Our rehabilitation clinics need a lower limb walking exoskeleton for people with spinal cord injury, worn in supervised walking exercise.
The wearer has no useful strength in the legs, and keeps balance on two forearm crutches.

1. Volume is 20 a year. This is a premium product: safety and fit come before price.
2. Wearers weigh up to 100 kg, are 1.55 to 1.85 m tall and measure 360 to 410 mm across the hips. A therapist refits it between wearers with hand tools, without changing parts.
3. Wearers keep their own flat shoes, EU sizes 38 to 44.
4. Each hip moves from 15° behind upright to 95° forward, and each knee from straight to 100° bent. Each of these joints gives 35 N m rated and 100 N m peak, and reaches 100°/s at the hip and 150°/s at the knee.
5. The toes must not drop and catch the floor while a leg swings.
6. Each foot withstands 1,000 N at the ball of the foot.
7. It walks for 1.5 hours without a mains lead.
8. If power fails or the emergency stop is pressed, hips and knees hold against their full peak torque. An attendant must then be able to free each one by hand.
9. Total mass, with crutches, is at most 30 kg.
10. Crutches are the ordinary bought kind with 22 mm tubes. The wearer starts and halts steps without letting go of them.
11. Use is indoors. The wearer sits down on an armless chair, and stands up from it, in the machine.
12. It will be built by a small machining and electronics workshop. Its mill takes pieces up to about 300 mm; longer ones go on a slower gantry. No moulds or dies will be bought.

## Design

**What the legs ask for**

A 100 kg wearer's thigh weighs about 10 kg, and shank and foot 6 kg. With the machine's own leg added, raising the longest thigh level while the shank hangs takes about (13.9 × 0.24 + 8.3 × 0.49) × 9.81 = 73 N m. That is a short peak, well above the rated 35 N m.

Standing up is harder. With some 109 kg above the knees, centred 0.25 m behind them, each knee needs 109 × 9.81 × 0.25 / 2 = 134 N m. The joints give 100, so arms and crutches must supply the rest.

**One upright outside each leg**

Uprights on both sides of each leg would halve the twist. But with 360 mm between the outer links, two thigh shells of 160 mm leave 40 mm, and two inner uprights of 25 mm don't fit. So each leg has one upright outside it, and the bars and hip frames must bear the twist.

**Getting 100 N m into a flat housing**

A motor and gear on the joint's axis is the obvious layout. The chosen motor is 38 mm long and its brake 25 mm: 63 mm before any gear. I lay the motor along the limb instead, driving a 12 x 2 ball screw, two 125 mm rods and a 50 mm crank. The housing is then 51 mm thick at the joint and 66 mm at the motor.

A plain trapezoidal screw would lock by itself, but at about 35% efficiency it gives 1.2 × 157 × 0.35 = 66 N m, and an attendant couldn't push it back. The ball screw, at 90%, gives 1.2 × 157 × 0.9 = 170 N m at its best crank angle, limited to 100 by the controller.

The ratio falls toward the ends of travel. With the hip at 95° it is 98, for 44 N m rated. At the hip's 108° stop it is 81, for 36 N m rated and 88 peak. With the knee straight it is 94, for 42 and 101. A motor rated at 0.4 N m would give only 0.4 × 94 × 0.9 = 34 N m there, so I take one rated at 0.5. It can't be a longer one: at the shortest thigh, 370 mm, the knee's cap takes 296 and the hip's link 71, which leaves 3 mm between them.

The motor's greatest thrust is 1.2 × 2π / 0.002 × 0.9 = 3.4 kN, and holding 100 N m on the brake at the hip's stop makes 3.9 kN, against the nut's static 5.9 kN. Thrust bearings on either side of a web take it, and the radial bearing floats. The thrust bearings' own rating has still to be confirmed. A profile rail takes the rods' side force. Needle bearings rated 21.2 and 10.6 kN at rest carry the hardened joint shaft; I estimate 7.1 and 6.2 kN on them in single stance at peak torque.

**Holding when the power goes**

The ball screw runs backward, so a spring-applied 1.3 N m brake sits on the motor's rear shaft. At the worst ratio it holds 1.3 × 81 = 105 N m, without counting friction. The emergency stop and main switch cut both the contactor and the line that feeds the brake coils. A fingertip through a window in each motor cap lifts the brake's lever.

**An ankle without a motor**

Powered ankles would add two drives of about 2.8 kg each and take the machine past 30 kg. A free ankle lets the toes drop. So the shank's bar ends in a cam between two sprung plungers, each resting on a shoulder when the foot is level. The preload is 94 N/mm × 3 mm × 28 mm = 7.9 N m. Foot, shoe and plate, about 3.1 kg centred 63 mm ahead of the ankle, need 1.9 N m. Beyond the preload the ankle gives about 1.3 N m a degree, to 15° toes up and 25° down.

**Fitting many bodies**

Pin holes 10 mm apart could leave a joint 5 mm off the wearer's own. Instead, bars of 19.7 x 24.7 mm slide in 25 x 30 mm tubes of 6061, each held by two M6 screws. At 6 kN a screw and friction of 0.15 that is 1.8 kN of grip. Except near the bar's top, the T-slot leaves 13.2 mm of solid back to bear twist.

The thigh sets from 370 to 490 mm, knee to sole from 420 to 590 mm, and the hips from 320 to 460 mm. Under about 395 mm the thighs are set further out and the shanks inward by the same angle, so that the soles stay flat.

**Back, feet and wearer**

Each hip drive leans back 38°, which brings its frame to the pelvic beam behind the wearer. The standing leg therefore twists that frame, and a 14 mm web braces it. The beam carries a welded spine, back plate, electronics case and two batteries. A buckled vest holds the trunk; strapped cuffs on 6 mm aluminium bands hold the legs.

The footplate is 6 mm 7075 under a 160 mm long fork, which stiffens it. At 1,000 N the bending averages 1,000 × 70 / (170 × 6² / 6) = 69 MPa across a diagonal through the fork's front corner. It is higher at the corner itself. The plate runs on past the ball to carry a size 44 shoe, which doesn't lengthen that lever: such a foot, 278 mm long, has its ball about 0.73 × 278 = 203 mm ahead of the heel, or 208 in its shoe, and the sum takes it at 207.

**Made in twenties**

- Frames, cranks, links and shank bars are milled from 7075, thigh bars from steel. The shank bar is 314 mm long and goes on the gantry.
- Shafts, pins and plungers are turned; the joint shaft is also case-hardened and ground.
- Rods, clamp plates and footplates are laser-cut, and tubes are sawn and drilled. The footplates are 309 mm long, and are countersunk and tapped under a drill.
- Drive covers are printed in PETG and the case is milled from ABS, so neither needs a mould.
- Hip and knee share one drive cartridge, which keeps spares few.

Motors, brakes, screws, rails, bearings, batteries, buckles and crutches are bought.

**Wires and commands**

A 7 mm cable runs from the case to each hip drive, and a 7 mm loop carries on to the knee. The loop enters the knee's cover from the side, because the housing's rear wall lies on the chair. A 3 mm lead with a coil of slack follows the shank's setting to the foot sensor. Three buttons and a display sit in a printed pod clamped on the right crutch's 22 mm tube. Its halt is a controlled stop; the emergency stop is on the case, within the attendant's reach.

**Building and servicing**

Each screw, motor, brake and crank is built as a cartridge, lowered onto the joint shaft and screwed to its frame. Then come stops, cheek, sensor and covers. The hip drives slide into the back beam first; thigh tube, knee drive, shank tube and ankle then follow down each leg. Cuffs and vest follow, and the legs' leads are plugged in with the drive covers off. A battery lifts out after one thumb screw and one plug; a drive opens with its cap and cover off.

**Check against the brief**

- Volume, workshop and no moulds: met. The longest pieces left to the 300 mm mill are the frames, at 286 mm. Cost: not costed.
- Wearer's size: met for leg length and hip width. Thighs at 0.245 of height are 380 to 453 mm. Knee heights at 0.285, plus 40 mm for shoe and plate, are 482 to 567 mm. The hip setting covers 360 to 410 mm. Refitting: met without changing parts, as the settings' M6 and M8 screws need only 4 and 5 mm hex keys and a 13 mm spanner. Strength under a 100 kg wearer: missed at the hip frame, where 238 / 232 leaves a factor of only 1.03 against fatigue. The other parts' strength, and the fit of cuffs and vest on such a wearer, are to be tested.
- Shoes: met. From heel cup to plate front is 305 mm. A size 44 last is 293 mm and its sole some 10 mm longer, which makes 303 mm. On a plate of 275 mm, shoes from about size 40 up would overhang.
- Joint travel: met, at 22° back and 108° forward for the hip, and 2° past straight to 112° for the knee.
- Torque: to be tested. By calculation the rated torque is lowest with the knee straight, at 0.5 × 94 × 0.9 = 42 N m against 35, if the motor keeps its rating in the warmth under its cap. The knee's peak there, 101 N m, is a thin margin, and the thrust bearings are still to be confirmed.
- Speed: to be tested under load. Without load, 4,300 rpm through 157 gives 164°/s.
- Toes held up: met by calculation.
- 1,000 N on the foot: to be tested.
- Running time: to be tested. Two packs hold 287 Wh, which is 1.9 hours if the mean draw stays at 150 W.
- Holding: to be tested, as 105 N m at the worst angle is a thin margin over 100. Hand release: met with the wearer standing; missed at the knees with the wearer seated, as their windows then lie on the chair. The knees' levers and windows must move to the outboard side of their caps, which must bulge there, as a lever reaches 34.5 mm from the motor's axis and the wall's inside lies at 31. Two things have to be worked out: a new seat for the brake, whose three screws don't allow a quarter turn, and a bulge that lets the cap pass the lever as it goes on. Reaching them is to be tested.
- Mass: my budget was 23 kg. The pieces as drawn add up to about 26.8 kg with crutches, inside 30 kg. Thicker webs and the knees' new caps will add to it; to be weighed.
- Crutches: met. Commands: the buttons lie within about 60 mm of the grip's end; the reach from the grip is to be tested.
- Chair: the joints bend far enough. The fit on a seat, and the rise with help from the arms, are to be tested.

The weak spots are mine. The hip frame sees an estimated 232 MPa against a pulsating limit of 238. The thigh bar's slot sees about 405 at the longest setting. The crank's hexagon leaves about 0.8° of backlash, though the sensor reads the shaft itself. All three need testing before a wearer steps in.

The hip frame's web must also be thicker, by an amount to be worked out against fatigue. In 7075, which yields at 460, the thigh bar would have a factor of only 1.1. It is of quenched and tempered 42CrMo4, where 650 / 405 leaves 1.6 against yield, for about 1 kg more on the machine. Each step loads the slot again, and its factor against fatigue, notch included, has still to be worked out before release.

The model below doesn't have the thicker web and the moved knee levers yet. I won't release it until both are changed.

design.py (build123d, millimetres) builds the pieces and their assembly, and ends with product, the parts list, where each made piece names the folder of its shop programs. Its other words: bodies: what moves as one, the first standing still; joins: how the copies of a body hold; joints: a tree, each at 0 in the pose drawn; stops: copies that meet at the end of a range; loops: pins that close a linkage; couples: gears, screws, belts and cables; followers: pushed along until they touch; springs: their two ends; cables: drawn only; order: each copy with the way it comes from, and how far; show: about six seconds of the product at work; carries: the load of its use; yearly: how many are made in a year; spec: the ratings, loads, sizes and flows of such a product; drives: what moves each axis; tools: tool points with their payload; balances: it walks, flies, swims or balances. Part 1 of 4:

FILE: design.py
"""Lower-limb walking exoskeleton: screw-driven hips and knees, sprung ankles, vest, back unit and two crutches.

The wearer faces -y; left is +x. Limbs are laid out for the left side, x outboard, y to the rear, z up the limb.
"""

import collections
import functools
import math

from build123d import *


# ---------------------------------------------------------------- skeleton
THIGH, THIGH_RANGE = 450, (370, 490)  # hip axis to knee axis
SHANK, SHANK_RANGE = 405, (345, 515)  # knee axis to ankle axis: 420 to 590 to the sole
ANKLE = 75  # ankle axis above the floor
HIP_WIDTH, WIDTH_RANGE = 403, (320, 460)  # between the hip links
SPLAY, SHANK_SPLAY = 4, (0, 8)  # the legs lean inward; the shank takes up what the thigh is set short of that, so that the sole lies flat
HIP_RANGE, KNEE_RANGE, ANKLE_RANGE = (-22, 108), (-2, 112), (-25, 15)  # flexion and toes up are positive
LEAN = 5  # of the trunk, forward
SIDES = {"left": 1, "right": -1}
HIP_POSE, KNEE_POSE = {"left": 23, "right": 5}, {"left": 18, "right": 0}
HIP_TILT = 38  # the hip drives lean back from the trunk

# ---------------------------------------------------------------- fits and threads
PITCH = {3: 0.5, 4: 0.7, 5: 0.8, 6: 1, 8: 1.25, 18: 1, 22: 1.5}
CORE = {3: 2.5, 4: 3.3, 5: 4.2, 6: 5, 8: 6.8, 18: 17, 22: 20.5}
CLEAR = {3: 3.4, 4: 4.5, 5: 5.5, 6: 6.6}
SINK = 2.24  # ISO 10642 head over its thread
RUN, TIGHT, SEAT_TIGHT, LEAD_IN = 0.04, 0.01, 0.02, 0.4
HEX_PLAY = 0.08  # across the flats of the joint shaft, in the crank's broached hexagon

# ---------------------------------------------------------------- drive: origin on the joint axis, in the frame's inboard face
CRANK, ROD, LEAD = 50, 125, 2
SCREW_X, SCREW_Y = 24, 50  # the ball screw's axis
CRANK_MID, HEX_TURN = 105, 20  # crank angle from +z at mid-travel; the hexagon's corner from the crank's arm
FLOOR, PAD, LEDGE, HUB_TOP, SEAM = 3, 6, 10, 16.5, 31  # levels in the frame
COVER_TOP, SWELL, COVER_EDGE, SKIN = 51, 57, 14, 2
FRONT, REAR, FRAME_END, NOSE, BELLY, HEEL, SLOPE = 16, 89, 221, 36, 65, 40, 30
RAIL_SEAT, BOARD_WALL, CORNER = 21, 85, 5.5
BAR_SEAT, BAR_PAD, BAR_X = 12.2, 19.5, 10  # the face that takes the thigh bar, its width and the bar's middle
BAR_SCREWS, LOCK_WASHER = [(z, x) for z in (51, 100) for x in (-5, 5)], (5.4, 9, 1.8)
HIP_WEB, HIP_WEB_END = 14, 180  # the web along the front of a hip's frame: its thickness and where it runs out
PLATE_SCREWS = [(26.5, 125), (66, 125), (80, 170), (26.5, 168)]
COVER_SCREWS, COVER_NOTCHES, COVER_SEAT = [(21, 208), (84, 212), (81, 22), (-15, -52)], (180, 0, -22, 221), 37
BOSS, RECESS = 10, 6.4  # round an M3 head in a printed cover
PORTS, FOOT_PORT, PORT, PORT_PITCH, PORT_DEEP = [(199, 19), (180, 19)], (30, 19), 12, 1.5, 9  # in the rear wall, and in the slope under it
GLAND_THREAD, GLAND_END = 6.5, 20
INLET_Z, INLET_ANGLE, INLET_SEAT, INLET_BOSS, INLET_HOLE, RELIEF = 126, 25, 17, 19, (12.7, 11.4), (-9.9, 6.6)  # the loop enters the knee's cover from the side, clear of a seat
RAIL_START, RAIL, RAIL_HOLES = 48.5, 135, range(57, 178, 20)
MOUNT_START, MOUNT_WEB, MOUNT_FLANGE, MOTOR_Z = 176, (188.5, 192.5), 222, 229
MOUNT_BASE, CAP_PLAY, KEY_GROOVE = 7, 0.25, (25, 6, 2)
MOUNT_SCREWS, MOUNT_DOWELS = [(a, z) for a in (-19, 19) for z in (184, 212)], [(-19, 198), (19, 198)]
MOTOR_D, MOTOR_L, MOTOR_PILOT, MOTOR_PCD, MOTOR_ANGLES, MOTOR_SEAT = 60, 38, 22, 48, (30, 150, 270), 226.2
BRAKE_D, BRAKE_L, BRAKE_PCD, BRAKE_ANGLES = 52, 25, 45, (30, 150, 270)
RELEASE_Z, RELEASE_PIN, RELEASE_TAB, RELEASE_LIFT, STIRRUP = 18, 3, 34.5, 8, (53.4, 56.4, 6)  # the brake's hand release
CAP_TOP, CAP_SCREWS, CAP_WINDOW = 296, [(-12, 225.5), (12, 225.5)], (14, 18)
SCREW_D, SCREW_START, SCREW_END, JOURNAL = 12, 44, 214, 8
COUPLING_Z, COUPLING_D, COUPLING_L, SET_SCREWS = 204.5, 20, 22, ((5, 6), (15.5, 8))  # the height and the shaft of each key and its set screw
KEY, KEY_L, KEY_SEAT = 2, 8, 1.2  # DIN 6885
NUT_D, NUT_L, NUT_THREAD, NUT_NOSE, LOCKNUT = 20, 19, 18, 9, (14, 6.5)
YOKE_HALF, YOKE_FACE, YOKE_END, YOKE_FOOT, TRUNNION, TRUNNION_END = 12.9, 4.5, 12, (-19, -13.5), 8, 17.2
CARRIAGE_SCREWS, CARRIAGE_THREAD = [(z, x) for z in (-8, 8) for x in (-7.5, 7.5)], 3  # a long size 9 carriage; the screws stop 0.5 short of its threads' end
ROD_T, ROD_GAP, CRANK_T, CRANK_HALF, CRANK_HUB, HEX, PIN = 4, 26, 12, 10, 16, 19, 12
MAIN_BEARING, OUTER_BEARING, SCREW_BEARING, THRUST_BEARING = (22, 28, 16), (18, 24, 12), (8, 19, 6), (8, 16, 5)
CUP_WALL, NEEDLE, MAIN_NEEDLES, OUTER_NEEDLES = 1, 2, 29, 24
CUP_TIGHT, FLOAT = 0.03, (0.02, 0.5)  # the needle bearings' seats are tight; the seat of the screw's bearing is wider and deeper than its ring
CHEEK_SEAT, CHEEK_TOP, CHEEK_BOSS, SENSOR_X, SHAFT_END = 31.5, 39, 43.7, 46, 42.5
CLIP_GROOVE, CRANK_WASHER, PIN_THREAD = (17, 1.3), (22.8, 34, 1.45), 11.5
MAGNET, MAGNET_FACE, HOLDER, HOLDER_CORNER = (6, 2.5), 43.5, (12, 4.5), 1
STOP_RADIUS, STOP_ANGLE, STOP_PIN, STOP_COLLAR = 25, 100.5, 6, {"Hip": 9, "Knee": 14.4}
CHEEK_ANGLE, DOWEL_ANGLE, CHEEK_DOWEL, SENSOR_HOLES, SENSOR_BOSS = 157, 133, 6, [(-16, 9), (16, 9)], 7
FLANGE_D, FLANGE, FLANGE_PCD, FLANGE_SCREWS, FLANGE_DOWELS = 44, (-7.5, -1.5), 34, (45, 135, 225, 315), (0, 180)
PCB, SENSOR_PCB = 1.6, 1
DRIVE_BOARD, DRIVE_BOARD_Z, DRIVE_BOARD_HOLES, BOARD_GAP = (32, 120), 100, [(0, -43), (0, 37)], 3
DRIVE_PLUGS = {"supply": (-8.4, 46.5), "motor": (7.4, 46.5), "encoder": (11.9, -20), "bus": (11.9, -31), "brake": (11.9, -39.5), "foot": (-11.9, -29.5), "angle": (-11.9, -40)}
SENSOR_BOARD, SENSOR_BOARD_Y, SENSOR_PLUG = (39, 30), 8, (0, 19.6)

# ---------------------------------------------------------------- legs
TUBE_W, TUBE_D, WALL, SLIDE_PLAY = 25, 30, 2.5, 0.3
BAR_W, BAR_FRONT = TUBE_W - 2 * WALL - SLIDE_PLAY, WALL - TUBE_D / 2
LINK_X, LINK_R, LINK_END, LINK_SEAT = -15.5, 25, -71, -2.5  # the link's middle from the drive's inboard face
TUBE_TOP, PIVOT, LOCK, PLUG_LOW = -28.5, -37, -61, -70
TUBE_FLATS, FLATS_END = 29.6, -73  # milled on the raw tube, to fit the link's fork
BOLT_HOLE, SPLAY_HOLE, SHANK_HOLE = 8.2, 11.4, 15
THIGH_TUBE_END, SHANK_TUBE_END = -255, -296
THIGH_BAR, SHANK_BAR_TOP = (42, 296), 274
BAR_LEAD_IN = 0.8  # guides the shank's bar into its tube
CLAMP_BACK, CLAMP_HALF, CLAMP_T, WEB, NUT_PLATE = 27, 13, 3, 7, (44, 12, 6)  # two screws near each tube's mouth
SLOT_W, SLOT_LIP, SLOT_FLOOR = NUT_PLATE[1] + 1, 4.5, 11.5  # the T-slot of a leg's bar
BALL_PLUNGER, DETENT_HOLE, DETENT_GAP = (4, 10, 2.5), 2, 0.3  # a ball plunger keeps each nut plate under its screws
CUFF_FLAT, CUFF_CROWN, CUFF_LIP, CUFF_BAR, CUFF_CORNER, THIGH_CLAMP_T = 12, 7, 40, 15, 8, 8
BAND_W, BAND_T, BAND_TAIL, CROWN_SCREWS = 60, 6, 16, (-18, 18)
CUFF_SEAT, CUFF_SPOTS = (24, 44), [(y, z) for y in (-7, 7) for z in (-14, 14)]  # where a band is screwed to its bracket
SHELL_T, PAD_T, STRAP_T, TAPE_T, STRAP_W, STRAP_SLOT, STRAP_BEND, HEAD_HOLE, KEEPER_ANGLE = 2, 5, 1.5, 3, 50, 5, 10, 11, 210
CUFFS = {"Upper thigh": (80, 70), "Lower thigh": (67, 70), "Shin": (55, 130)}
UPPER_CUFF_X, LOWER_CUFF_X, LOWER_CUFF_Z, SHIN_CUFF_X, SHIN_CUFF_Z, SHIN_SCREW, SHIN_CAP_T = -23, -40, 77, -24, -160, 18, 6
TONGUE, TONGUE_TOP, CAM_Z, CAM_R, WING = 15, 16, -28, 12, (9, 42)  # ankle
BARREL, PLUNGER_L, SPRING_PLUG, ANKLE_SPRING, SPRING_FITTED, SPRING_FREE = 20.5, 10, (22, 10), (10, 20), 48, 51
FORK_END = CAM_R + PLUNGER_L + SPRING_FITTED + SPRING_PLUG[1]
FORK_HALF, FORK_EYE, FORK_FLOOR, FORK_SLOT, FORK_ARCH, ANKLE_PIN = 14, 13, -41, 62, (14, 49, -44), 12
FORK_SCREWS, FORK_THREAD, HEEL_SCREWS = (-72, -56, 0, 56, 72), 16, [(-8, -46.5), (8, -46.5)]
TREAD_T, SOLE_T, SOLE_MID, BALL_Y, HEEL_T, HEEL_H = 6, 6, -67, -130, 3, 26  # foot
INSTEP_Y, INSTEP_SCREW, INSTEP_ROW, INSTEP_BAR, INSTEP_ARCH = -70, 31, (-17, 0, 17), (14, 50, 3), (48, 44)
LEAD_TIES, THIGH_TIE = (-118, -205), -168
SOLE = [(10, FORK_END + 1, 3), (-113, FORK_END + 1, 40), (-116, -130, 200), (-110, -228, 42), (-28, -228, 42), (10, -92, 40)]  # carries a size 44 shoe

# ---------------------------------------------------------------- back unit: origin between the hips
BACK_Y, BACK_T, BACK_PAD_T = 129, 4, 10
RIVET_NUT, RIVET_NUT_HEAD, RIVET_NUT_L = 7, 9, 12
BEAM_H, BEAM_D, BEAM_HALF, BEAM_Z, SPINE = 50, 25, 172, 95, 260
BEAM_Y = BACK_Y + BACK_T + BEAM_D / 2
DRIVE_X = HIP_WIDTH / 2 + TUBE_W / 2 - LINK_X
HIP_PLATE_T, SOCKET_FLOOR, PLATE_SEAT, SLIDE, SLIDE_SCREW = 14, 6, 7, 136, 14
BACK_SCREWS_BEAM, BACK_SCREWS_SPINE = [(-30, BEAM_Z), (30, BEAM_Z)], [(x, z) for x in (-12, 12) for z in (190, 310)]
CASE, CASE_R, CASE_WALL, CASE_FLOOR, CASE_Z, LID = (180, 250, 56), 18, 3, 4, 255, 12
CASE_SCREWS, LID_SCREWS = [(x, y) for x in (-12, 12) for y in (-112, 85)], [(x, y) for x in (-79, 79) for y in (-114, 114)]
LID_HOLE = 3.6  # ISO 273 coarse for M3, which takes up the printed lid's shrinkage
CASE_PORT_Z, CASE_PORTS = 40, {"hip": -70, "battery": 85, "crutch": 0}
SOCKET, SOCKET_HOLE, SOCKET_DEEP, PLUG_NOSE, PLUG_END = 18, 18.5, 20, (14, 13), 45
RESISTOR, RESISTOR_BODY, RESISTOR_EAR, RESISTOR_SCREWS = (90, 40, 20), 62, 4, [(-38, 0), (38, 0)]  # the braking resistor lies on the pelvic beam
CASE_GLAND = (20, 55)  # for its lead, in the case's bottom wall
BOSS_TOP, PILOT, INSERT_HOLE, PANEL_HOLE, STOP_HOLE = 12, 2.3, (4, 8), 12.2, 16.5
MAIN_BOARD, MAIN_BOARD_AT, MAIN_BOARD_HOLES = (120, 76), (0, -60), [(x, y) for x in (-55, 55) for y in (-33, 33)]
MAIN_PLUGS = {"supply": (2, 27), "left leg": (-44, 8), "right leg": (44, 8), "left bus": (-44, -2), "right bus": (44, -2), "resistor": (12, 8),
              "computer": (-40, -32), "switch": (-18, -32), "stop": (0, -32), "contactor": (18, -32), "crutch": (40, -32)}
COMPUTER_AT, COMPUTER_HOLES = (-30, 20), [(x, y) for x in (-38.5, 38.5) for y in (-24, 24)]
CONTACTOR_AT, FUSE_AT, EARS = (46, 20), (45, 64), [(-23, 0), (23, 0)]
STOP_AT, SWITCH_AT = (30, 0), (30, -45)  # in the case's top wall
BATTERY, BATTERY_X, CRADLE_Z, CRADLE_H, CRADLE_WALL, CRADLE_PLAY = (72, 42, 150), 131, 130, 110, 4, 0.3
CRADLE_SCREWS, THUMB_Z = (20, 70), 95
CRADLE_HALF = BATTERY[1] / 2 + CRADLE_PLAY + CRADLE_WALL

# ---------------------------------------------------------------- vest
VEST_Y, VEST_FLAT, VEST_R = -140, 65, 105  # its front, half of its flat middle, and the radius of its wings
VEST = [(62, -46, 70), (146, -4, 22), (163, 150, 300), (150, 272, 22), (108, 276, 8), (103, 334, 18)]  # half of its outline
VEST_LAYERS = {"panel": (0, 2, 0), "stiffener": (2, 1.5, 12), "pad": (3.5, 10, 6)}  # depth, thickness, margin
WEBBING_W, WEBBING_T, BUCKLE_SLIT, SLIDER_HALF = 25, 1.5, 3, 3
WAIST_Z, WAIST_BUCKLE, CHEST_Z, SHOULDER_X, SHOULDER_BUCKLE = 44, 62, 298, 49, 226
CHEST_TURN, CHEST_BUCKLE = 16, 27  # the chest buckles lie on the wings
POCKET_Z, TAB_Z, CLOTH_T = 128, 155, 2
STRAP_X, STRAP_Z, STRAP_TAIL = 45, 348, 32  # where the straps turn through the back plate, close to the spine

# ---------------------------------------------------------------- crutches: origin in the tip, z up the tube
TIP_R, CRUTCH_TUBE, CRUTCH_LEG, CRUTCH_MOUTH, CRUTCH_CLIP, GRIP_Z, FOREARM, FOREARM_ANGLE = 20, 22, 19, 285, 448, 905, 210, 20
CRUTCH_POSE = {"left": ((492, -440), (293, -230, 882), 4), "right": ((-470, -440), (-348, -230, 886), 17)}  # tip, grip, turn
POD = [(24, 708, 15), (42, 772, 15), (14, 804, 20), (-76, 838, 15), (-118, 806, 15), (-22, 708, 15)]
HEAD = [(-60, 812, 13), (-130, 858, 13), (-130, 944, 14), (-180, 936, 14), (-178, 846, 40), (-92, 784, 13)]
POD_HALF, HEAD_HALF, CONTROL_EDGE, CONTROL_WALL, CONTROL_SEAT, CONTROL_SLIT = 26, 20, 10, 2.5, 3, 0.6
CONTROL_SCREWS, SADDLES = [(17, 740), (-17, 740), (17, 762), (-17, 796), (-154, 852), (-154, 924)], [(-50, 50, 700, 716), (-17, 25, 794.5, 797.5)]
BUTTONS, DISPLAY = [(-154, 878), (-137, 838), (-117, 826)], (-154, 904)  # the control's face
CONTROL_BOARD, CONTROL_BOARD_AT, CONTROL_BOARD_HOLES = (60, 30), ((-54, 784), -45), [(-25.5, 0), (25.5, 0)]
CONTROL_PLUGS = {"lead": (16, 10), "buttons": (-14, -10), "display": (-18, 10)}
GROMMET_AT, GROMMET_TURN = (28, 788), -48.8

CUT = Mode.SUBTRACT
XY, YZ, ZX, XZ = Plane.XY, Plane.YZ, Plane.ZX, Plane.XZ


# ================================================================ sketches and features
def sin(a):
    return math.sin(math.radians(a))


def cos(a):
    return math.cos(math.radians(a))


def circle_of(d, angles):
    return [(d / 2 * cos(a), d / 2 * sin(a)) for a in angles]


def tangent(a, b):
    """The straight from circle a to circle b. A circle is (x, y, r); r is positive where the path turns left."""
    way = math.atan2(b[1] - a[1], b[0] - a[0]) - math.asin((b[2] - a[2]) / math.dist(a[:2], b[:2]))
    return [Vector(x + r * math.sin(way), y - r * math.cos(way)) for x, y, r in (a, b)]


def straights(circles):
    return [tangent(a, b) for a, b in zip(circles, circles[1:])]


def strung(lines, closed=False):
    """Straights, with tangent arcs between them."""
    edges = [Edge.make_line(p, q) for p, q in lines]
    for (p, q), (r, _) in zip(lines, lines[1:] + lines[:closed]):
        if (r - q).length > 1e-5:
            edges.append(Edge.make_tangent_arc(q, q - p, r))
    return edges


def loop(circles):
    """The face inside a belt that runs round the circles."""
    return Face(Wire.combine(strung(straights([*circles, circles[0]]), closed=True))[0])


def rounds(points):
    """The circles that round the corners (x, y, r) of a polygon."""
    circles = []
    for a, (x, y, r), b in zip([points[-1], *points], points, [*points[1:], points[0]]):
        u, v = Vector(x - a[0], y - a[1]).normalized(), Vector(b[0] - x, b[1] - y).normalized()
        centre = Vector(x, y) + (v - u) * (r / abs(u.cross(v).Z))
        circles.append((centre.X, centre.Y, math.copysign(r, u.cross(v).Z)))
    return circles


def corners(points):
    return loop(rounds(points))


def oblong(x0, x1, y0, y1, r=0):
    return corners([(x0, y0, r), (x1, y0, r), (x1, y1, r), (x0, y1, r)])


def centred(w, h, r=0, at=(0, 0)):
    return oblong(at[0] - w / 2, at[0] + w / 2, at[1] - h / 2, at[1] + h / 2, r)


def slot(a, b, w):
    return loop([(*a, w / 2), (*b, w / 2)])


def round_face(d, z):
    return Face(Wire.make_circle(d / 2, XY.offset(z)))


def both_halves(half):
    return half + [(-x, y, r) for x, y, r in reversed(half)]


def hexagon(flats, turn=0):
    return Face(Wire.make_polygon(circle_of(flats / cos(30), range(turn, turn + 360, 60))))


def slab(face, plane, low, high, mode=Mode.ADD):
    extrude(plane.offset(low) * face, amount=high - low, dir=plane.z_dir, mode=mode)


def pegs(plane, spots, d, low, high, mode=Mode.ADD):
    with Locations(*[plane.location * Pos(*spot, (low + high) / 2) for spot in spots]):
        Cylinder(d / 2, abs(high - low), mode=mode)


def holes(plane, spots, d, low, high):
    pegs(plane, spots, d, low, high, CUT)


def notches(plane, spots, angles, width, low, high):
    """Slots that run from spots out through the rim."""
    for (x, y), a in zip(spots, angles):
        slab(slot((x, y), (x + 25 * cos(a), y + 25 * sin(a)), width), plane, low, high, CUT)


def sinks(plane, spots, d, bore, face, way):
    """90 degree countersinks or lead-ins of diameter d in a face; way is the sign of the direction into it."""
    depth = (d - bore) / 2
    with Locations(*[plane.location * Pos(*spot, face + way * depth / 2) for spot in spots]):
        Cone(*(d / 2, bore / 2)[::way], depth, mode=CUT)


def tapped(plane, spots, d, face, depth):
    """Blind threads, drilled three pitches deeper; depth has the sign of its direction."""
    holes(plane, spots, d, face, face + depth)
    holes(plane, spots, CORE[d], face, face + depth + math.copysign(3 * PITCH[d], depth))


def turned(profile):
    """Revolves (diameter, z) points about z."""
    revolve(XZ * Face(Wire.make_polygon([(d / 2, z) for d, z in profile])), Axis.Z)


def ring(bore, d, length, low=0):
    with BuildPart() as part:
        turned([(bore, low), (d, low), (d, low + length), (bore, low + length)])
    return part.part


def other_hand(shape):
    with BuildPart() as part:
        add(shape)
        mirror(about=YZ, mode=Mode.REPLACE)
    return part.part


def bare_board(size, spots, at=(0, 0), thick=PCB):
    with BuildPart() as part:
        slab(centred(*size, 2, at), XY, 0, thick)
        holes(XY, spots, 3.2, 0, thick)
    return part.part


AXIS = [(0, 0)]


def about_joint(angle):
    """Two places on the stop circle, to either side of the crank's mid-travel."""
    return [(STOP_RADIUS * sin(CRANK_MID + a), STOP_RADIUS * cos(CRANK_MID + a)) for a in (-angle, angle)]


def on_cheek(angle):
    return circle_of(2 * STOP_RADIUS, (90 - angle, 90 + angle))


def by_screw(spots):
    return [(SCREW_Y + a, z) for a, z in spots]


# ================================================================ drive housing
FOOT_PORT_AT = Rot(-SLOPE, 0, 0) * ZX.location * Pos(*FOOT_PORT, BELLY)
INLET_AT = Pos(COVER_TOP - COVER_EDGE, REAR - COVER_EDGE, INLET_Z) * Rot(0, 0, INLET_ANGLE - 90) * ZX.location * Pos(0, 0, INLET_SEAT)


def drive_outline(inset=0, end=FRAME_END, throat=((6, 46, -10),)):
    heel = (REAR - HEEL, ((REAR - HEEL) * cos(SLOPE) + HEEL - BELLY) / sin(SLOPE), HEEL)
    circles = [*throat, (0, 0, NOSE), (-1, 25 - BELLY, 25), (0, 0, BELLY), heel]
    return loop([(REAR - inset, end, 0), (FRONT + inset, end, 0), *[(y, z, r - inset) for y, z, r in circles]])


def frame_body(throat, level):
    """What the frames of hip and knee share. From the inboard face up to the level, the front follows the throat."""
    rail, wall, end = RAIL_SEAT + CORNER, BOARD_WALL - CORNER, FRAME_END + 5
    mouth = [(wall, 200, CORNER), (83, 210, -4), (79, end, 0), (25, end, 0), (21, 198, -4), (rail, 188, CORNER)]
    belly = [(-1, 9 - BELLY, 6), (0, 0, BELLY - 3), (70, 15, CORNER), (81, 22, -4.5), (wall, 33, CORNER)]
    hub = [(rail, 40, CORNER), (0, 0, -19), (1, -27, 6)]
    (upper, lower), dowels = about_joint(STOP_ANGLE), about_joint(DOWEL_ANGLE)
    nose = [(*upper, 8), (*dowels[0], -CORNER), (0, 0, CRANK_WASHER[1] / 2 + 0.5), (*dowels[1], -CORNER), (*lower, 8)]
    with BuildPart() as part:
        slab(drive_outline(throat=throat), YZ, 0, level)
        slab(drive_outline(), YZ, level, SEAM)
        slab(loop([*mouth, (6, 48, -15), *nose, (-15, -52, -7), *belly]), YZ, HUB_TOP, SEAM, CUT)
        slab(loop([*mouth, (RAIL_SEAT - 15, 48, -15), *hub[1:], *belly]), YZ, LEDGE, HUB_TOP, CUT)
        slab(oblong(25, 75, MOUNT_START - 1, end + 10, CORNER), YZ, PAD, LEDGE, CUT)
        ledges = [(wall, 157, CORNER), (80, 170, -6.5), (62, 170, CORNER), (39, 170, CORNER), (26.5, 125, -6), (rail, 112, CORNER)]
        slab(loop([*ledges, (RAIL_SEAT - 15, 48, -15), *hub[1:], *belly]), YZ, FLOOR, LEDGE, CUT)
        pegs(YZ, PLATE_SCREWS[1:2], 12, FLOOR, LEDGE)
        holes(YZ, AXIS, MAIN_BEARING[1] - CUP_TIGHT, 0, HUB_TOP)  # R7 seat of an HK2216
        sinks(YZ, AXIS, MAIN_BEARING[1] + 2 * LEAD_IN, MAIN_BEARING[1] - CUP_TIGHT, 0, 1)
        holes(YZ, [upper, lower], STOP_PIN, 0, HUB_TOP)
        holes(YZ, dowels, CHEEK_DOWEL - TIGHT, 0, SEAM)
        tapped(YZ, about_joint(CHEEK_ANGLE), 5, SEAM, -14)
        tapped(YZ, COVER_SCREWS, 3, SEAM, -8)
        holes(YZ, PLATE_SCREWS, 6, 0, LEDGE)
        holes(YZ, by_screw(MOUNT_DOWELS), 4 - TIGHT, 0, PAD)
        slab(slot((SCREW_Y, FRAME_END - KEY_GROOVE[0]), (SCREW_Y, end), KEY_GROOVE[1]), YZ, 0, KEY_GROOVE[2], CUT)  # lets a key reach the motor's inboard screw
        holes(YZ, by_screw(MOUNT_SCREWS), CLEAR[5], 0, PAD)
        sinks(YZ, by_screw(MOUNT_SCREWS), 5 * SINK, CLEAR[5], 0, 1)
        holes(ZX, [(z, SCREW_X) for z in RAIL_HOLES], CLEAR[3], FRONT, RAIL_SEAT)
        sinks(ZX, [(z, SCREW_X) for z in RAIL_HOLES], 3 * SINK, CLEAR[3], FRONT, 1)
        holes(ZX, [(DRIVE_BOARD_Z + z, SCREW_X) for _, z in DRIVE_BOARD_HOLES], 3, BOARD_WALL, REAR)
        holes(ZX, PORTS, PORT, REAR - PORT_DEEP, REAR)  # M12 x 1.5 for cable glands
        holes(Plane(FOOT_PORT_AT), AXIS, PORT, -PORT_DEEP, 1)
    return part.part


@functools.cache
def make_left_drive_frame():
    """The knee's frame, with the seat of the thigh bar."""
    body = frame_body(((FRONT - CORNER, 114, -CORNER), (BAR_SEAT + 3, 106, 3), (BAR_SEAT - CORNER, NOSE + CORNER, -CORNER)), BAR_PAD)
    with BuildPart() as part:
        add(body)
        holes(ZX, [(z, BAR_X + x) for z, x in BAR_SCREWS], 5, BAR_SEAT, RAIL_SEAT + 3)
    return part.part


def make_right_drive_frame():
    return other_hand(make_left_drive_frame())


@functools.cache
def make_left_hip_frame():
    """The hip's frame leans back, so the standing leg twists it: a web braces it from the nose to past the hip plate's screws."""
    return frame_body(((FRONT - CORNER, HIP_WEB_END, -CORNER),), HIP_WEB)


def make_right_hip_frame():
    return other_hand(make_left_hip_frame())


def cover_body(inset):
    """The cover's skin, or the room inside it: flat over the joint, swelling toward the motor."""
    top, swell, low, end = COVER_TOP - inset, SWELL - inset, SEAM - 5, FRAME_END + 30
    with BuildPart() as part:
        slab(drive_outline(inset, end), YZ, low, SWELL + 5)
        slab(loop([(-80, low, 0), (end, low, 0), (end, swell, 0), (FRAME_END - 3, SWELL - 120, 120 - inset), (150, COVER_TOP + 120, -120 - inset), (-80, top, 0)]), ZX, -50, 100, Mode.INTERSECT)
        rim = [e for e in part.edges() if e.bounding_box().min.X > top - 0.1 and e.bounding_box().size.Y < REAR - FRONT - 10]
        fillet(rim, COVER_EDGE - inset)
    return part.part


@functools.cache
def make_left_drive_cover():
    with BuildPart() as room:
        add(cover_body(SKIN))
        notches(YZ, COVER_SCREWS, COVER_NOTCHES, BOSS, SEAM - 5, SWELL)
    with BuildPart() as part:
        add(cover_body(0))
        add(room.part, mode=CUT)
        slab(oblong(-50, 100, -80, FRAME_END), YZ, SEAM, SWELL + 1, Mode.INTERSECT)
        holes(YZ, COVER_SCREWS, CLEAR[3], SEAM, COVER_SEAT)
        notches(YZ, COVER_SCREWS, COVER_NOTCHES, RECESS, COVER_SEAT, SWELL + 1)
    return part.part


def make_right_drive_cover():
    return other_hand(make_left_drive_cover())


def flatted(d, flats):
    return round_face(d, 0) & centred(2 * d, flats)


@functools.cache
def make_left_knee_cover():
    """The drive cover with a boss for the loop's strain relief."""
    inlet = Plane(INLET_AT)
    with BuildPart() as boss:
        pegs(inlet, AXIS, INLET_BOSS, RELIEF[0], 0)
        fillet(boss.edges().sort_by(Axis(inlet.origin, inlet.z_dir))[-1], 1)
        add(cover_body(SKIN / 2), mode=CUT)
    with BuildPart() as part:
        add([make_left_drive_cover(), boss.part])
        holes(inlet, AXIS, INLET_BOSS - 2 * SKIN, RELIEF[0], -SKIN)
        slab(flatted(*INLET_HOLE), inlet, -SKIN, 0, CUT)
    return part.part


def make_right_knee_cover():
    return other_hand(make_left_knee_cover())


def cap_body(inset):
    half = SWELL - SCREW_X - inset
    rows = ((FRAME_END, REAR, COVER_EDGE), (CAP_TOP - inset, REAR - 2, 26))  # z, rear face, corner radius
    with BuildPart() as part:
        loft([XY.offset(z) * oblong(-half, half, FRONT - SCREW_Y + inset, rear - SCREW_Y - inset, r - inset) for z, rear, r in rows], ruled=True)
        fillet(part.edges().group_by(Axis.Z)[-1], 7 - inset)
    return part.part


def make_motor_cap():
    with BuildPart() as part:
        add(cap_body(0))
        add(cap_body(SKIN), mode=CUT)
        holes(YZ, CAP_SCREWS, CLEAR[3], -SWELL, SWELL)
        for x in range(-9, 10, 6):  # vents at the rear
            slab(slot((236, x), (262, x), 2.5), ZX, 30, 45, CUT)
        under_tab = MOTOR_Z + MOTOR_L + RELEASE_Z - (STIRRUP[2] + CAP_WINDOW[0]) / 2 + 3
        slab(centred(*CAP_WINDOW, 4, (under_tab, 0)), ZX, 30, 45, CUT)  # a fingertip lifts the brake's release here
    return part.part


# ================================================================ drive train
def make_screw_mount():
    """Pillar for the screw's bearings and flange for the motor on one base; y is outboard."""
    low, top, half = PAD - SCREW_X, PAD + MOUNT_BASE - SCREW_X, SWELL - SCREW_X - SKIN - CAP_PLAY
    with BuildPart() as part:
        slab(corners([(MOUNT_START, -24.5, 6), (MOUNT_FLANGE, -24.5, 0), (MOUNT_FLANGE, 24.5, 0), (MOUNT_START, 24.5, 6)]), ZX, low, top)
        slab(corners([(-13, top, 0), (13, top, 0), (13, 13, 8), (-13, 13, 8)]), XY, MOUNT_START, MOUNT_WEB[1])
        slab(centred(2 * half, 2 * half, 15), XY, MOUNT_FLANGE, MOTOR_Z)
        holes(XY, [(-32.5, 0), (32.5, 0)], 19, MOUNT_FLANGE, MOTOR_Z)  # way of the motor's cables, for either hand
        holes(XY, AXIS, JOURNAL + 1, MOUNT_START, MOUNT_WEB[1])
        holes(XY, AXIS, THRUST_BEARING[1] + 0.2, MOUNT_START, MOUNT_WEB[0])
        holes(XY, AXIS, SCREW_BEARING[1] + FLOAT[0], MOUNT_START, MOUNT_START + SCREW_BEARING[2] + FLOAT[1])  # G7 seat of a 698: it floats, and the thrust bearings take all thrust
        sinks(XY, AXIS, SCREW_BEARING[1] + 2 * LEAD_IN, SCREW_BEARING[1] + FLOAT[0], MOUNT_START, 1)
        holes(XY, AXIS, MOTOR_PILOT, MOUNT_FLANGE, MOTOR_Z)
        sinks(XY, AXIS, MOTOR_PILOT + 2 * LEAD_IN, MOTOR_PILOT, MOTOR_Z, -1)
        holes(XY, circle_of(MOTOR_PCD, MOTOR_ANGLES), CLEAR[4], MOUNT_FLANGE, MOTOR_Z)
        holes(XY, circle_of(MOTOR_PCD, MOTOR_ANGLES), 8, MOUNT_FLANGE, MOTOR_SEAT)
        holes(ZX, [(z, a) for a, z in MOUNT_SCREWS], 5, low, top)
        holes(ZX, [(z, a) for a, z in MOUNT_DOWELS], 4.02, low, top)
        for way in (1, -1):
            tapped(ZX, [(z, a) for a, z in CAP_SCREWS], 3, way * half, -way * 7.5)
    return part.part


def make_nut_yoke():
    """Holds the ball nut over the middle of the rail's carriage; the rods ride on its trunnions, under the flanges of two screws."""
    front, back = YOKE_FOOT
    with BuildPart() as part:
        slab(oblong(front, back, -YOKE_END, YOKE_END), YZ, -YOKE_HALF, YOKE_HALF)
        slab(oblong(back, 14, -YOKE_FACE, YOKE_FACE), YZ, -YOKE_HALF, YOKE_HALF)
        pegs(YZ, AXIS, TRUNNION - RUN, -TRUNNION_END, TRUNNION_END)
        chamfer([part.edges().sort_by(Axis.X)[i] for i in (0, -1)], LEAD_IN)
        holes(XY, AXIS, NUT_THREAD, -YOKE_FACE, YOKE_FACE)  # M18 x 1 for the ball nut's nose
        holes(YZ, AXIS, 5, -TRUNNION_END, TRUNNION_END)
        holes(ZX, CARRIAGE_SCREWS, CLEAR[3], front, back)
    return part.part


def make_rod():
    with BuildPart() as part:
        slab(loop([(0, 0, 9), (24.5, 22, -20), (24.5, ROD - 20, -20), (0, ROD, 8.5), (-24.5, ROD - 20, -20), (-24.5, 22, -20)]), XY, 0, ROD_T)
        holes(XY, AXIS, TRUNNION, 0, ROD_T)
        holes(XY, [(0, ROD)], TRUNNION + 2, 0, ROD_T)  # H7 seat of a wrapped bush
    return part.part


def make_crank():
    half = CRANK_T / 2
    with BuildPart() as part:
        slab(loop([(0, 0, CRANK_HUB), (CRANK_HALF + CORNER, 15.5, -CORNER), (0, CRANK, CRANK_HALF), (-CRANK_HALF - CORNER, 15.5, -CORNER)]), YZ, -half, half)
        slab(hexagon(HEX, 90 - HEX_TURN), YZ, -half, half, CUT)
        holes(YZ, [(0, CRANK)], PIN + 2, -half, half)  # H7 seat of a wrapped bush
        sinks(YZ, [(0, CRANK)], PIN + 2 + 2 * LEAD_IN, PIN + 2, half, -1)
    return part.part


def pin_profile():
    half, end, neck = ROD_GAP / 2, ROD_GAP / 2 + ROD_T - 0.2, TRUNNION - 0.02
    return [(neck - 0.6, end), (neck, end - 0.3), (neck, half), (PIN - RUN - 0.6, half), (PIN - RUN, half - 0.3)]


def make_crank_pin():
    end = pin_profile()[0][1]
    side = [(0, end), *pin_profile()]
    with BuildPart() as part:
        turned(side + [(d, -z) for d, z in reversed(side)])
        for way in (1, -1):
            tapped(XY, AXIS, 5, way * end, -way * PIN_THREAD)
    return part.part


def shaft_profile(stock=0):
    """The needles run straight on its two journals, which are hardened and ground to h6."""
    main, outer, crank = MAIN_BEARING[0] - TIGHT + stock, OUTER_BEARING[0] - TIGHT + stock, SCREW_X + CRANK_T / 2
    over_corners = MAIN_BEARING[0] - LEAD_IN
    return [(FLANGE_D - RUN - 1, FLANGE[0]), (FLANGE_D - RUN, FLANGE[0] + 0.5), (FLANGE_D - RUN, FLANGE[1]), (CRANK_WASHER[0], FLANGE[1]), (main, FLANGE[1] + LEAD_IN - stock / 2),
            (main, crank - CRANK_T - 0.8), (over_corners, crank - CRANK_T), (over_corners, crank - 0.5), (over_corners - 1, crank), (outer, crank),
            (outer, SHAFT_END - 0.3), (outer - 0.6, SHAFT_END)]


def make_joint_shaft():
    crank, floor = SCREW_X + CRANK_T / 2, MAGNET_FACE - HOLDER[1]
    with BuildPart() as part:
        turned([(0, FLANGE[0]), *shaft_profile(), (0, SHAFT_END)])
        add(ring(CLIP_GROOVE[0], MAIN_BEARING[0], CLIP_GROOVE[1], crank), mode=CUT)  # DIN 471 groove
        slab(centred(30, 30) - hexagon(HEX - HEX_PLAY, 90), XY, crank - CRANK_T, crank, CUT)
        holes(XY, AXIS, HOLDER[0], floor, SHAFT_END)
        fillet(part.edges().filter_by(GeomType.CIRCLE).filter_by_position(Axis.Z, floor - 0.1, floor + 0.1), HOLDER_CORNER)
        holes(XY, circle_of(FLANGE_PCD, FLANGE_SCREWS), 5, *FLANGE)
        holes(XY, circle_of(FLANGE_PCD, FLANGE_DOWELS), 5 - TIGHT, *FLANGE)
    return part.part


def make_magnet_holder():
    """Keeps the shaft's steel 3 mm from the magnet's poles, which leaves about 50 mT at the sensor."""
    d, length, seat = HOLDER[0] - 2 * RUN, HOLDER[1], MAGNET[0] + 0.1
    with BuildPart() as part:
        turned([(0, 0), (d - 2 * HOLDER_CORNER, 0), (d, HOLDER_CORNER), (d, length), (seat, length), (seat, length - MAGNET[1]), (0, length - MAGNET[1])])
    return part.part


def make_crank_washer():
    """One on each side of the frame's hub, under the shaft's flange and under the crank, takes the joint's side thrust."""
    return ring(*CRANK_WASHER)


def make_thrust_spacer():
    return ring(JOURNAL + 0.1, 11.4, MOUNT_WEB[0] - THRUST_BEARING[2] - MOUNT_START - SCREW_BEARING[2])


def make_joint_cheek():
    stops, dowels, screws = on_cheek(STOP_ANGLE), on_cheek(DOWEL_ANGLE), on_cheek(CHEEK_ANGLE)
    hub, seat = (0, 0, OUTER_BEARING[1] / 2 + 4), OUTER_BEARING[1] - CUP_TIGHT
    crown = [(*SENSOR_HOLES[1], SENSOR_BOSS / 2), hub, (*SENSOR_HOLES[0], SENSOR_BOSS / 2)]
    with BuildPart() as part:
        slab(loop([*crown, (*stops[1], 6), (*dowels[1], 6.5), (*screws[1], 7), (*screws[0], 7), (*dowels[0], 6.5), (*stops[0], 6)]), XY, SEAM, CHEEK_TOP)
        slab(loop([*crown, hub]), XY, CHEEK_TOP, CHEEK_BOSS)
        pegs(XY, SENSOR_HOLES, SENSOR_BOSS - 0.5, CHEEK_BOSS, SENSOR_X)
        holes(XY, AXIS, seat, SEAM, CHEEK_BOSS)  # R7 seat of an HK1812
        sinks(XY, AXIS, OUTER_BEARING[1] + 2 * LEAD_IN, seat, CHEEK_BOSS, -1)
        holes(XY, AXIS, OUTER_BEARING[1] + 3, SEAM, CHEEK_SEAT)  # room for the circlip
        holes(XY, stops, STOP_PIN + 0.1, SEAM, CHEEK_TOP)
        holes(XY, dowels, CHEEK_DOWEL + 0.02, SEAM, CHEEK_TOP)
        holes(XY, screws, CLEAR[5], SEAM, CHEEK_TOP)
        sinks(XY, screws, 5 * SINK, CLEAR[5], CHEEK_TOP, -1)
        tapped(XY, SENSOR_HOLES, 3, SENSOR_X, -8.5)
    return part.part


def stop_profile(joint):
    """A stop pin stands between frame and cheek; its collar sets where the crank's travel ends."""
    d, collar, low, top, high = STOP_PIN - 0.02, STOP_COLLAR[joint], HUB_TOP - 9, SEAM - 0.1, CHEEK_TOP - 1
    return [(d - 0.8, low), (d, low + 0.4), (d, HUB_TOP), (collar, HUB_TOP), (collar, top), (d, top), (d, high - 0.4), (d - 0.8, high)]


def stop_pin(joint):
    profile = stop_profile(joint)
    with BuildPart() as part:
        turned([(0, profile[0][1]), *profile, (0, profile[-1][1])])
    return part.part


def make_hip_stop():
    return stop_pin("Hip")


def make_knee_stop():
    return stop_pin("Knee")


def make_drive_board():
    return bare_board(DRIVE_BOARD, DRIVE_BOARD_HOLES)


def make_angle_sensor_board():
    return bare_board(SENSOR_BOARD, SENSOR_HOLES, (0, SENSOR_BOARD_Y), SENSOR_PCB)


# ---------------------------------------------------------------- bought parts of the drive
def key_face(z=0):
    return slot((z - (KEY_L - KEY) / 2, 0), (z + (KEY_L - KEY) / 2, 0), KEY)


def keyway(end, origin=0):
    """The key's seat in the shaft at one end of the coupling."""
    z, shaft = SET_SCREWS[end]
    slab(key_face(COUPLING_Z + z - origin), ZX, shaft / 2 - KEY_SEAT, shaft, CUT)


def make_ball_screw():
    with BuildPart() as part:
        turned([(0, SCREW_START), (SCREW_D - 2, SCREW_START), (SCREW_D, SCREW_START + 1), (SCREW_D, MOUNT_START - 0.5), (SCREW_D - 1, MOUNT_START),
                (JOURNAL, MOUNT_START), (JOURNAL, COUPLING_Z - 0.3), (6, COUPLING_Z - 0.3), (6, SCREW_END), (0, SCREW_END)])
        keyway(0)
    return part.part


def make_ball_nut():
    with BuildPart() as part:
        turned([(SCREW_D, -NUT_L), (NUT_D, -NUT_L), (NUT_D, 0), (NUT_THREAD, 0), (NUT_THREAD, NUT_NOSE - 0.5), (NUT_THREAD - 1, NUT_NOSE), (SCREW_D, NUT_NOSE)])
        for x in (-NUT_D / 2, NUT_D / 2):
            slab(centred(2, NUT_D, at=(x, 0)), XY, -NUT_L, 5 - NUT_L, CUT)
    return part.part


def make_locknut():
    across, high = LOCKNUT
    with BuildPart() as part:
        add(ring(JOURNAL, 18, high))
        slab(centred(across, across), XY, 0, high, Mode.INTERSECT)
        slab(Pos(high / 2, 0) * hexagon(1.5), ZX, across / 2 - 1.2, across / 2, CUT)
    return part.part


def rail_section(play=0):
    half = [(4.5, 0), (4.5, 3.4), (3.7, 4.2), (4.5, 5), (4.5, 6.5 + play)]
    return corners(both_halves([(x + play, RAIL_SEAT - SCREW_Y + y, 0) for x, y in half]))


def make_guide_rail():
    with BuildPart() as part:
        slab(rail_section(), XY, RAIL_START, RAIL_START + RAIL)
        holes(ZX, [(z, 0) for z in RAIL_HOLES], 3, RAIL_SEAT - SCREW_Y, 0)
    return part.part


def make_carriage():
    face = YOKE_FOOT[0]
    with BuildPart() as part:
        slab(oblong(-10, 10, face - 8, face), XY, -14.95, 14.95)
        slab(oblong(-9.7, 9.7, face - 8, face - 0.4), XY, -19.95, 19.95)
        slab(rail_section(0.04), XY, -20, 20, CUT)
        holes(ZX, CARRIAGE_SCREWS, 3, face - CARRIAGE_THREAD, face)
    return part.part


def make_coupling():
    """Its jaws still drive if the spider fails, so that the brake can't lose the screw."""
    d, spider = COUPLING_D, COUPLING_D - 1
    with BuildPart() as part:
        turned([(6, 0), (d, 0), (d, 9), (spider, 9), (spider, 13), (d, 13), (d, COUPLING_L), (8, COUPLING_L), (8, 10), (6, 10)])
        for (_, shaft), ends in zip(SET_SCREWS, ((0, 10), (10, COUPLING_L))):
            slab(oblong(-KEY / 2, KEY / 2, 0, shaft / 2 + KEY / 2), XY, *ends, CUT)
        holes(ZX, [(z, 0) for z, _ in SET_SCREWS], 4, 0, d)
    return part.part


def make_motor():
    with BuildPart() as part:
        turned([(8.1, -2), (MOTOR_PILOT - RUN, -2), (MOTOR_PILOT - RUN, 0), (MOTOR_D - 1, 0), (MOTOR_D, 0.5), (MOTOR_D, MOTOR_L - 2), (MOTOR_D - 4, MOTOR_L),
                (8.1, MOTOR_L), (8.1, 28.1), (37, 28.1), (37, 9.9), (8.1, 9.9)])
        slab(oblong(-8, 8, 28, 35.5), XY, 4, 16)  # keyed plug of windings, Hall sensors and encoder
        holes(XY, circle_of(MOTOR_PCD, range(0, 360, 60)), 4, 0, 7)
        holes(XY, circle_of(BRAKE_PCD, BRAKE_ANGLES), 3, MOTOR_L - 7, MOTOR_L)
    return part.part


def make_motor_rotor():
    with BuildPart() as part:
        turned([(0, -14), (8, -14), (8, 10), (36, 10), (36, 28), (8, 28), (8, MOTOR_L), (6, MOTOR_L), (6, MOTOR_L + 10), (0, MOTOR_L + 10)])
        keyway(1, MOTOR_Z)
        slab(oblong(-4, 4, 2.5, 5), XY, MOTOR_L, MOTOR_L + 10, CUT)
    return part.part


def make_brake():
    spots = circle_of(BRAKE_PCD, BRAKE_ANGLES)
    with BuildPart() as part:
        turned([(11.5, 4.1), (BRAKE_D - 1, 4.1), (BRAKE_D - 1, 6.6), (BRAKE_D, 6.6), (BRAKE_D, BRAKE_L), (11.5, BRAKE_L)])
        pegs(XY, spots, 5, 0, 4.1)
        for way in (1, -1):
            pegs(YZ, [(0, RELEASE_Z)], RELEASE_PIN, way * (BRAKE_D / 2 - 1), way * STIRRUP[1] / 2)
        holes(XY, spots, 3.2, 0, BRAKE_L)
    return part.part


def make_brake_lever():
    """Lifted, it frees the joint without power; the brake's own springs bring it back."""
    low, reach = -STIRRUP[2] / 2, STIRRUP[1] / 2
    with BuildPart() as part:
        add(ring(*STIRRUP, low))
        slab(oblong(-reach, reach, -RELEASE_PIN - 1, reach), XY, low, -low, Mode.INTERSECT)
        slab(oblong(-7, 7, STIRRUP[0] / 2, RELEASE_TAB), XY, low, low + 1.5)
        holes(YZ, AXIS, RELEASE_PIN + 0.1, -reach, reach)
    return part.part


def make_brake_disc():
    with BuildPart() as part:
        turned([(6, 0.05), (38, 0.05), (38, 4.05), (10.5, 4.05), (10.5, 8), (6, 8)])
        slab(oblong(-3, 3, 2.5, 4), XY, 0.05, 8)
    return part.part


def inner_ring(bore, d, width):
    race = bore + 0.32 * (d - bore)
    with BuildPart() as part:
        turned([(bore + 0.6, 0), (race, 0), (race, width), (bore + 0.6, width), (bore, width - 0.3), (bore, 0.3)])
    return part.part

def outer_ring(bore, d, width):
    race, lip = bore + 0.32 * (d - bore) + 0.1, d - 0.3 * (d - bore)
    with BuildPart() as part:
        turned([(lip, 0), (d, 0), (d, width), (lip, width), (lip, width - 0.3), (race, width - 0.3), (race, 0.3), (lip, 0.3)])
    return part.part


def needle_cup(bore, d, width):
    with BuildPart() as cup:
        Cylinder(d / 2, width)
        fillet(cup.edges().filter_by(GeomType.CIRCLE), 0.8 * CUP_WALL)  # drawn and rolled over
        Cylinder(d / 2 - CUP_WALL, width - 2 * CUP_WALL, mode=CUT)
        Cylinder(bore / 2 + 0.2 * NEEDLE, width, mode=CUT)  # the lips keep the cage in
    return Pos(0, 0, width / 2) * cup.part


def needles(size, count):
    bore, _, width = size
    middle, room = (bore + NEEDLE) / 2, width - 2 * CUP_WALL
    with BuildPart() as part:
        Cylinder(middle + 0.25 * NEEDLE, room - 0.2)  # the cage
        Cylinder(middle - 0.2 * NEEDLE, room, mode=CUT)
        with PolarLocations(middle, count):
            Cylinder(NEEDLE / 2 - 0.01, room - 0.4 * NEEDLE - 0.6)
    return Pos(0, 0, width / 2) * part.part


def make_thrust_race():
    bore, d, high = THRUST_BEARING
    with BuildPart() as part:
        turned([(bore + 0.2, high), (d, high), (d, high - 1.5), (d - 1.5, high - 1.5), (d - 1.5, 1.5), (bore + 1.5, 1.5), (bore + 1.5, high - 1.5), (bore + 0.2, high - 1.5)])
    return part.part


def make_circlip():
    lugs, thick = [(-3.8, 9.7), (3.8, 9.7)], CLIP_GROOVE[1] - 0.1
    with BuildPart() as part:
        pegs(XY, [(0, -0.5)], 20.8, 0, thick)
        pegs(XY, lugs, 4, 0, thick)
        holes(XY, AXIS, CLIP_GROOVE[0], 0, thick)
        holes(XY, lugs, 2, 0, thick)
        slab(oblong(-1.9, 1.9, 0, 14), XY, 0, thick, CUT)
    return part.part


def make_cable_gland():
    with BuildPart() as part:
        turned([(0, -GLAND_THREAD), (PORT, -GLAND_THREAD), (PORT, 7), (13.6, 7), (13.6, GLAND_END - 3), (10, GLAND_END), (0, GLAND_END)])
        for low, high in ((0, 4), (8, 15)):
            slab(hexagon(14), XY, low, high)
        holes(XY, AXIS, 7.2, -GLAND_THREAD, GLAND_END)
    return part.part


def make_blanking_plug():
    with BuildPart() as part:
        turned([(0, -5), (PORT, -5), (PORT, 0), (14, 0), (14, 2), (13, 2.5), (0, 2.5)])
        slab(centred(14, 1.2), XY, 1.2, 2.5, CUT)
    return part.part


def make_strain_relief():
    (d, flats), (tail, head) = INLET_HOLE, RELIEF
    with BuildPart() as part:
        turned([(0, tail), (d - 1.8, tail), (d + 1, -SKIN - 0.1), (d - 0.2, -SKIN - 0.1), (d - 0.2, 0), (0, 0)])
        slab(centred(2 * d, flats - 0.2), XY, tail, 0, Mode.INTERSECT)
        slab(flatted(d + 3, flats + 2.4), XY, 0, head)
        holes(XY, AXIS, 7.2, tail, head)
        slab(centred(2 * d, 0.3), XY, tail, 0, CUT)
    return part.part


def make_socket():
    nose, deep = PLUG_NOSE
    with BuildPart() as part:
        turned([(0, -SOCKET_DEEP), (SOCKET - 2, -SOCKET_DEEP), (SOCKET - 2, -11), (SOCKET, -11), (SOCKET, 0), (22, 0), (22, 2), (nose, 2), (nose, -deep), (0, -deep)])
    return part.part


def make_plug():
    nose, deep = PLUG_NOSE
    with BuildPart() as part:
        turned([(0, -deep), (nose, -deep), (nose, 2), (17, 2), (18, 3), (18, 30), (16, 31), (16, 38), (13, PLUG_END), (0, PLUG_END)])
    return part.part


def nut(d, flats, high):
    with BuildPart() as part:
        turned([(d, 0), (flats, 0), (flats * 1.16, high * 0.2), (flats * 1.16, high * 0.8), (flats, high), (d, high)])
        slab(hexagon(flats), XY, 0, high, Mode.INTERSECT)
    return part.part


def make_nylon_insert_nut():
    with BuildPart() as part:
        add(nut(8, 13, 6.8))
        turned([(8, 6.8), (12.2, 6.8), (10.4, 9.2), (8, 9.2)])
    return part.part


def dowel(d, length):
    with BuildPart() as part:
        turned([(0, 0), (d - 0.6, 0), (d, 0.6), (d, length - 0.6), (d - 0.6, length), (0, length)])
    return part.part


SCREW_KINDS = {"Cap screw": "ISO4762", "Button screw": "ISO7380", "Countersunk screw": "ISO10642", "Set screw": "ISO4026"}


def screw(name):
    """A socket screw by its name; the origin lies in the face under the head, or in the top of a countersunk or set screw."""
    kind, _, size = name.rpartition(" M")
    d, length = map(int, size.split("x"))
    key = {3: 2, 4: 2.5, 5: 3, 6: 4, 8: 5}[d]
    if kind == "Cap screw":
        across, key = {3: (5.5, 2.5), 4: (7, 3), 5: (8.5, 4), 6: (10, 5)}[d]
        head = [(d, 0), (across, 0), (across, 0.9 * d), (across - 0.2 * d, d)]
    elif kind == "Button screw":
        across = {3: 5.7, 4: 7.6, 5: 9.5, 6: 10.5, 8: 14}[d]
        head = [(d, 0), (across, 0), (across, 0.08 * d), (0.9 * across, 0.22 * d), (0.7 * across, 0.42 * d), (0.47 * across, 0.55 * d)]
    elif kind == "Flanged screw":
        head = [(d, 0), (2.36 * d, 0), (2.36 * d, 0.2 * d), (1.7 * d, 0.2 * d), (1.4 * d, 0.42 * d), (0.9 * d, 0.55 * d)]
    elif kind == "Countersunk screw":
        head = [(d, (1 - SINK) * d / 2), (SINK * d, 0)]
    else:
        head, key = [(d, 0)], d / 2
    top = head[-1][1]
    with BuildPart() as part:
        turned([(0, -length), (0.78 * d, -length), (d, 0.12 * d - length), *head, (0, top)])
        slab(hexagon(key), XY, top - 0.45 * d, top, CUT)
    return part.part


def make_tapping_screw():
    with BuildPart() as part:
        turned([(0, -9.5), (0.6, -9.5), (2.9, -7.2), (2.9, 0), (5.5, 0), (5.5, 1.4), (3.6, 2.4), (0, 2.4)])
        for size in ((3, 0.7), (0.7, 3)):
            slab(centred(*size), XY, 1.1, 2.4, CUT)
    return part.part


# ================================================================ links
def make_joint_link():
    """Sits on a joint shaft's flange, and grips a leg tube in its fork."""
    half, gap, floor = TUBE_W / 2, TUBE_FLATS / 2 + 0.02, FLANGE[0] - LINK_X
    fork = rounds([(-LINK_R, 0, 0), (-LINK_R, LINK_END, 4), (-gap, LINK_END, 1), (-gap, -24, 3.2), (gap, -24, 3.2), (gap, LINK_END, 1), (LINK_R, LINK_END, 4), (LINK_R, 0, 0)])
    with BuildPart() as part:
        slab(loop([(0, 0, LINK_R), *fork[1:-1]]), YZ, -half, half)
        holes(YZ, AXIS, FLANGE_D, floor, half)
        sinks(YZ, AXIS, FLANGE_D + 2 * LEAD_IN, FLANGE_D, half, -1)
        holes(YZ, AXIS, 19, -half, floor)
        holes(YZ, circle_of(FLANGE_PCD, FLANGE_DOWELS), 5.02, -half, floor)
        holes(YZ, circle_of(FLANGE_PCD, FLANGE_SCREWS), CLEAR[5], -half, floor)
        holes(YZ, circle_of(FLANGE_PCD, FLANGE_SCREWS), 9.5, -half, LINK_SEAT)
        holes(ZX, [(PIVOT, 0), (LOCK, 0)], BOLT_HOLE, -LINK_R, LINK_R)
    return part.part


def box_section(w, h):
    return centred(w, h, WALL) - centred(w - 2 * WALL, h - 2 * WALL)


def clamp_spots(middle):
    return [(middle - CLAMP_HALF, 0), (middle + CLAMP_HALF, 0)]


def leg_tube(end, lock_hole):
    with BuildPart() as part:
        slab(box_section(TUBE_W, TUBE_D), XY, end, TUBE_TOP)
        for y in (-TUBE_D / 2, TUBE_D / 2):
            slab(centred(TUBE_W, TUBE_D - TUBE_FLATS, at=(0, y)), XY, FLATS_END, TUBE_TOP, CUT)
        holes(ZX, [(PIVOT, 0)], BOLT_HOLE, -TUBE_D, TUBE_D)
        holes(ZX, [(LOCK, 0)], lock_hole, -TUBE_D, TUBE_D)
        holes(ZX, clamp_spots(end + CLAMP_BACK), CLEAR[6], -TUBE_D, 0)
    return part.part


def make_thigh_tube():
    """The wide hole round the lower bolt gives the splay its travel."""
    return leg_tube(THIGH_TUBE_END, SPLAY_HOLE)


def make_shank_tube():
    return leg_tube(SHANK_TUBE_END, SHANK_HOLE)


def tube_plug(offset):  # keeps the bolts from crushing the tube
    with BuildPart() as part:
        slab(oblong(PLUG_LOW, TUBE_TOP, -BAR_W / 2, BAR_W / 2, 2), ZX, BAR_FRONT + 0.1, -BAR_FRONT - 0.1)
        holes(ZX, [(PIVOT, 0)], BOLT_HOLE, -TUBE_D, TUBE_D)
        holes(ZX, [(LOCK, offset)], SPLAY_HOLE, -TUBE_D, TUBE_D)
    return part.part


def make_tube_plug():
    return tube_plug(0)


def make_shank_plug():
    """Its wide hole lies off centre, so that the shank swings inward only, away from the knee's housing."""
    return tube_plug((SPLAY_HOLE - 8) / 2)


def t_slot(first, last, front, back):
    """The way of a clamp whose middle travels from first to last along z; its screws stop at the slot's ends."""
    reach, room = CLAMP_HALF - (CLEAR[6] - 6) / 2, (NUT_PLATE[0] - NUT_PLATE[1]) / 2
    slab(slot((first - reach, 0), (last + reach, 0), CLEAR[6]), ZX, front, back, CUT)
    slab(slot((first - room, 0), (last + room, 0), SLOT_W), ZX, front + WEB, back, CUT)


def slot_ends(lengths, tube_end):
    """The centres of a leg slot's round ends. The nut plate meets the lower one, and the upper screw the rim of the other."""
    first, last = [length + tube_end + CLAMP_BACK for length in lengths]
    return first - (NUT_PLATE[0] - SLOT_W) / 2, last + CLAMP_HALF - (SLOT_W - 6) / 2


THIGH_SLOT, SHANK_SLOT = slot_ends(THIGH_RANGE, THIGH_TUBE_END), slot_ends(SHANK_RANGE, SHANK_TUBE_END)


def leg_slot(low, high, top):
    """A T-slot with a solid back, which bears the twist from cuffs and foot. Its cutter enters by the keyhole, and the nut plate from the bar's top."""
    lip = BAR_FRONT + SLOT_LIP
    slab(slot((low, 0), (high, 0), CLEAR[6]), ZX, BAR_FRONT, lip, CUT)
    holes(ZX, [(high, 0)], SLOT_W, BAR_FRONT, lip)
    slab(slot((low, 0), (top, 0), SLOT_W), ZX, lip, BAR_FRONT + SLOT_FLOOR, CUT)
    slab(slot((high, 0), (top, 0), SLOT_W), ZX, lip, BAR_SEAT, CUT)


def make_thigh_bar():
    with BuildPart() as part:
        slab(oblong(*THIGH_BAR, -BAR_W / 2, BAR_W / 2, 2), ZX, BAR_FRONT, BAR_SEAT)
        leg_slot(*THIGH_SLOT, THIGH_BAR[1])
        holes(ZX, BAR_SCREWS, CLEAR[5], BAR_FRONT, BAR_SEAT)
        holes(YZ, [(y, LOWER_CUFF_Z + z) for y, z in CUFF_SPOTS], 5, -BAR_W, BAR_W)
    return part.part
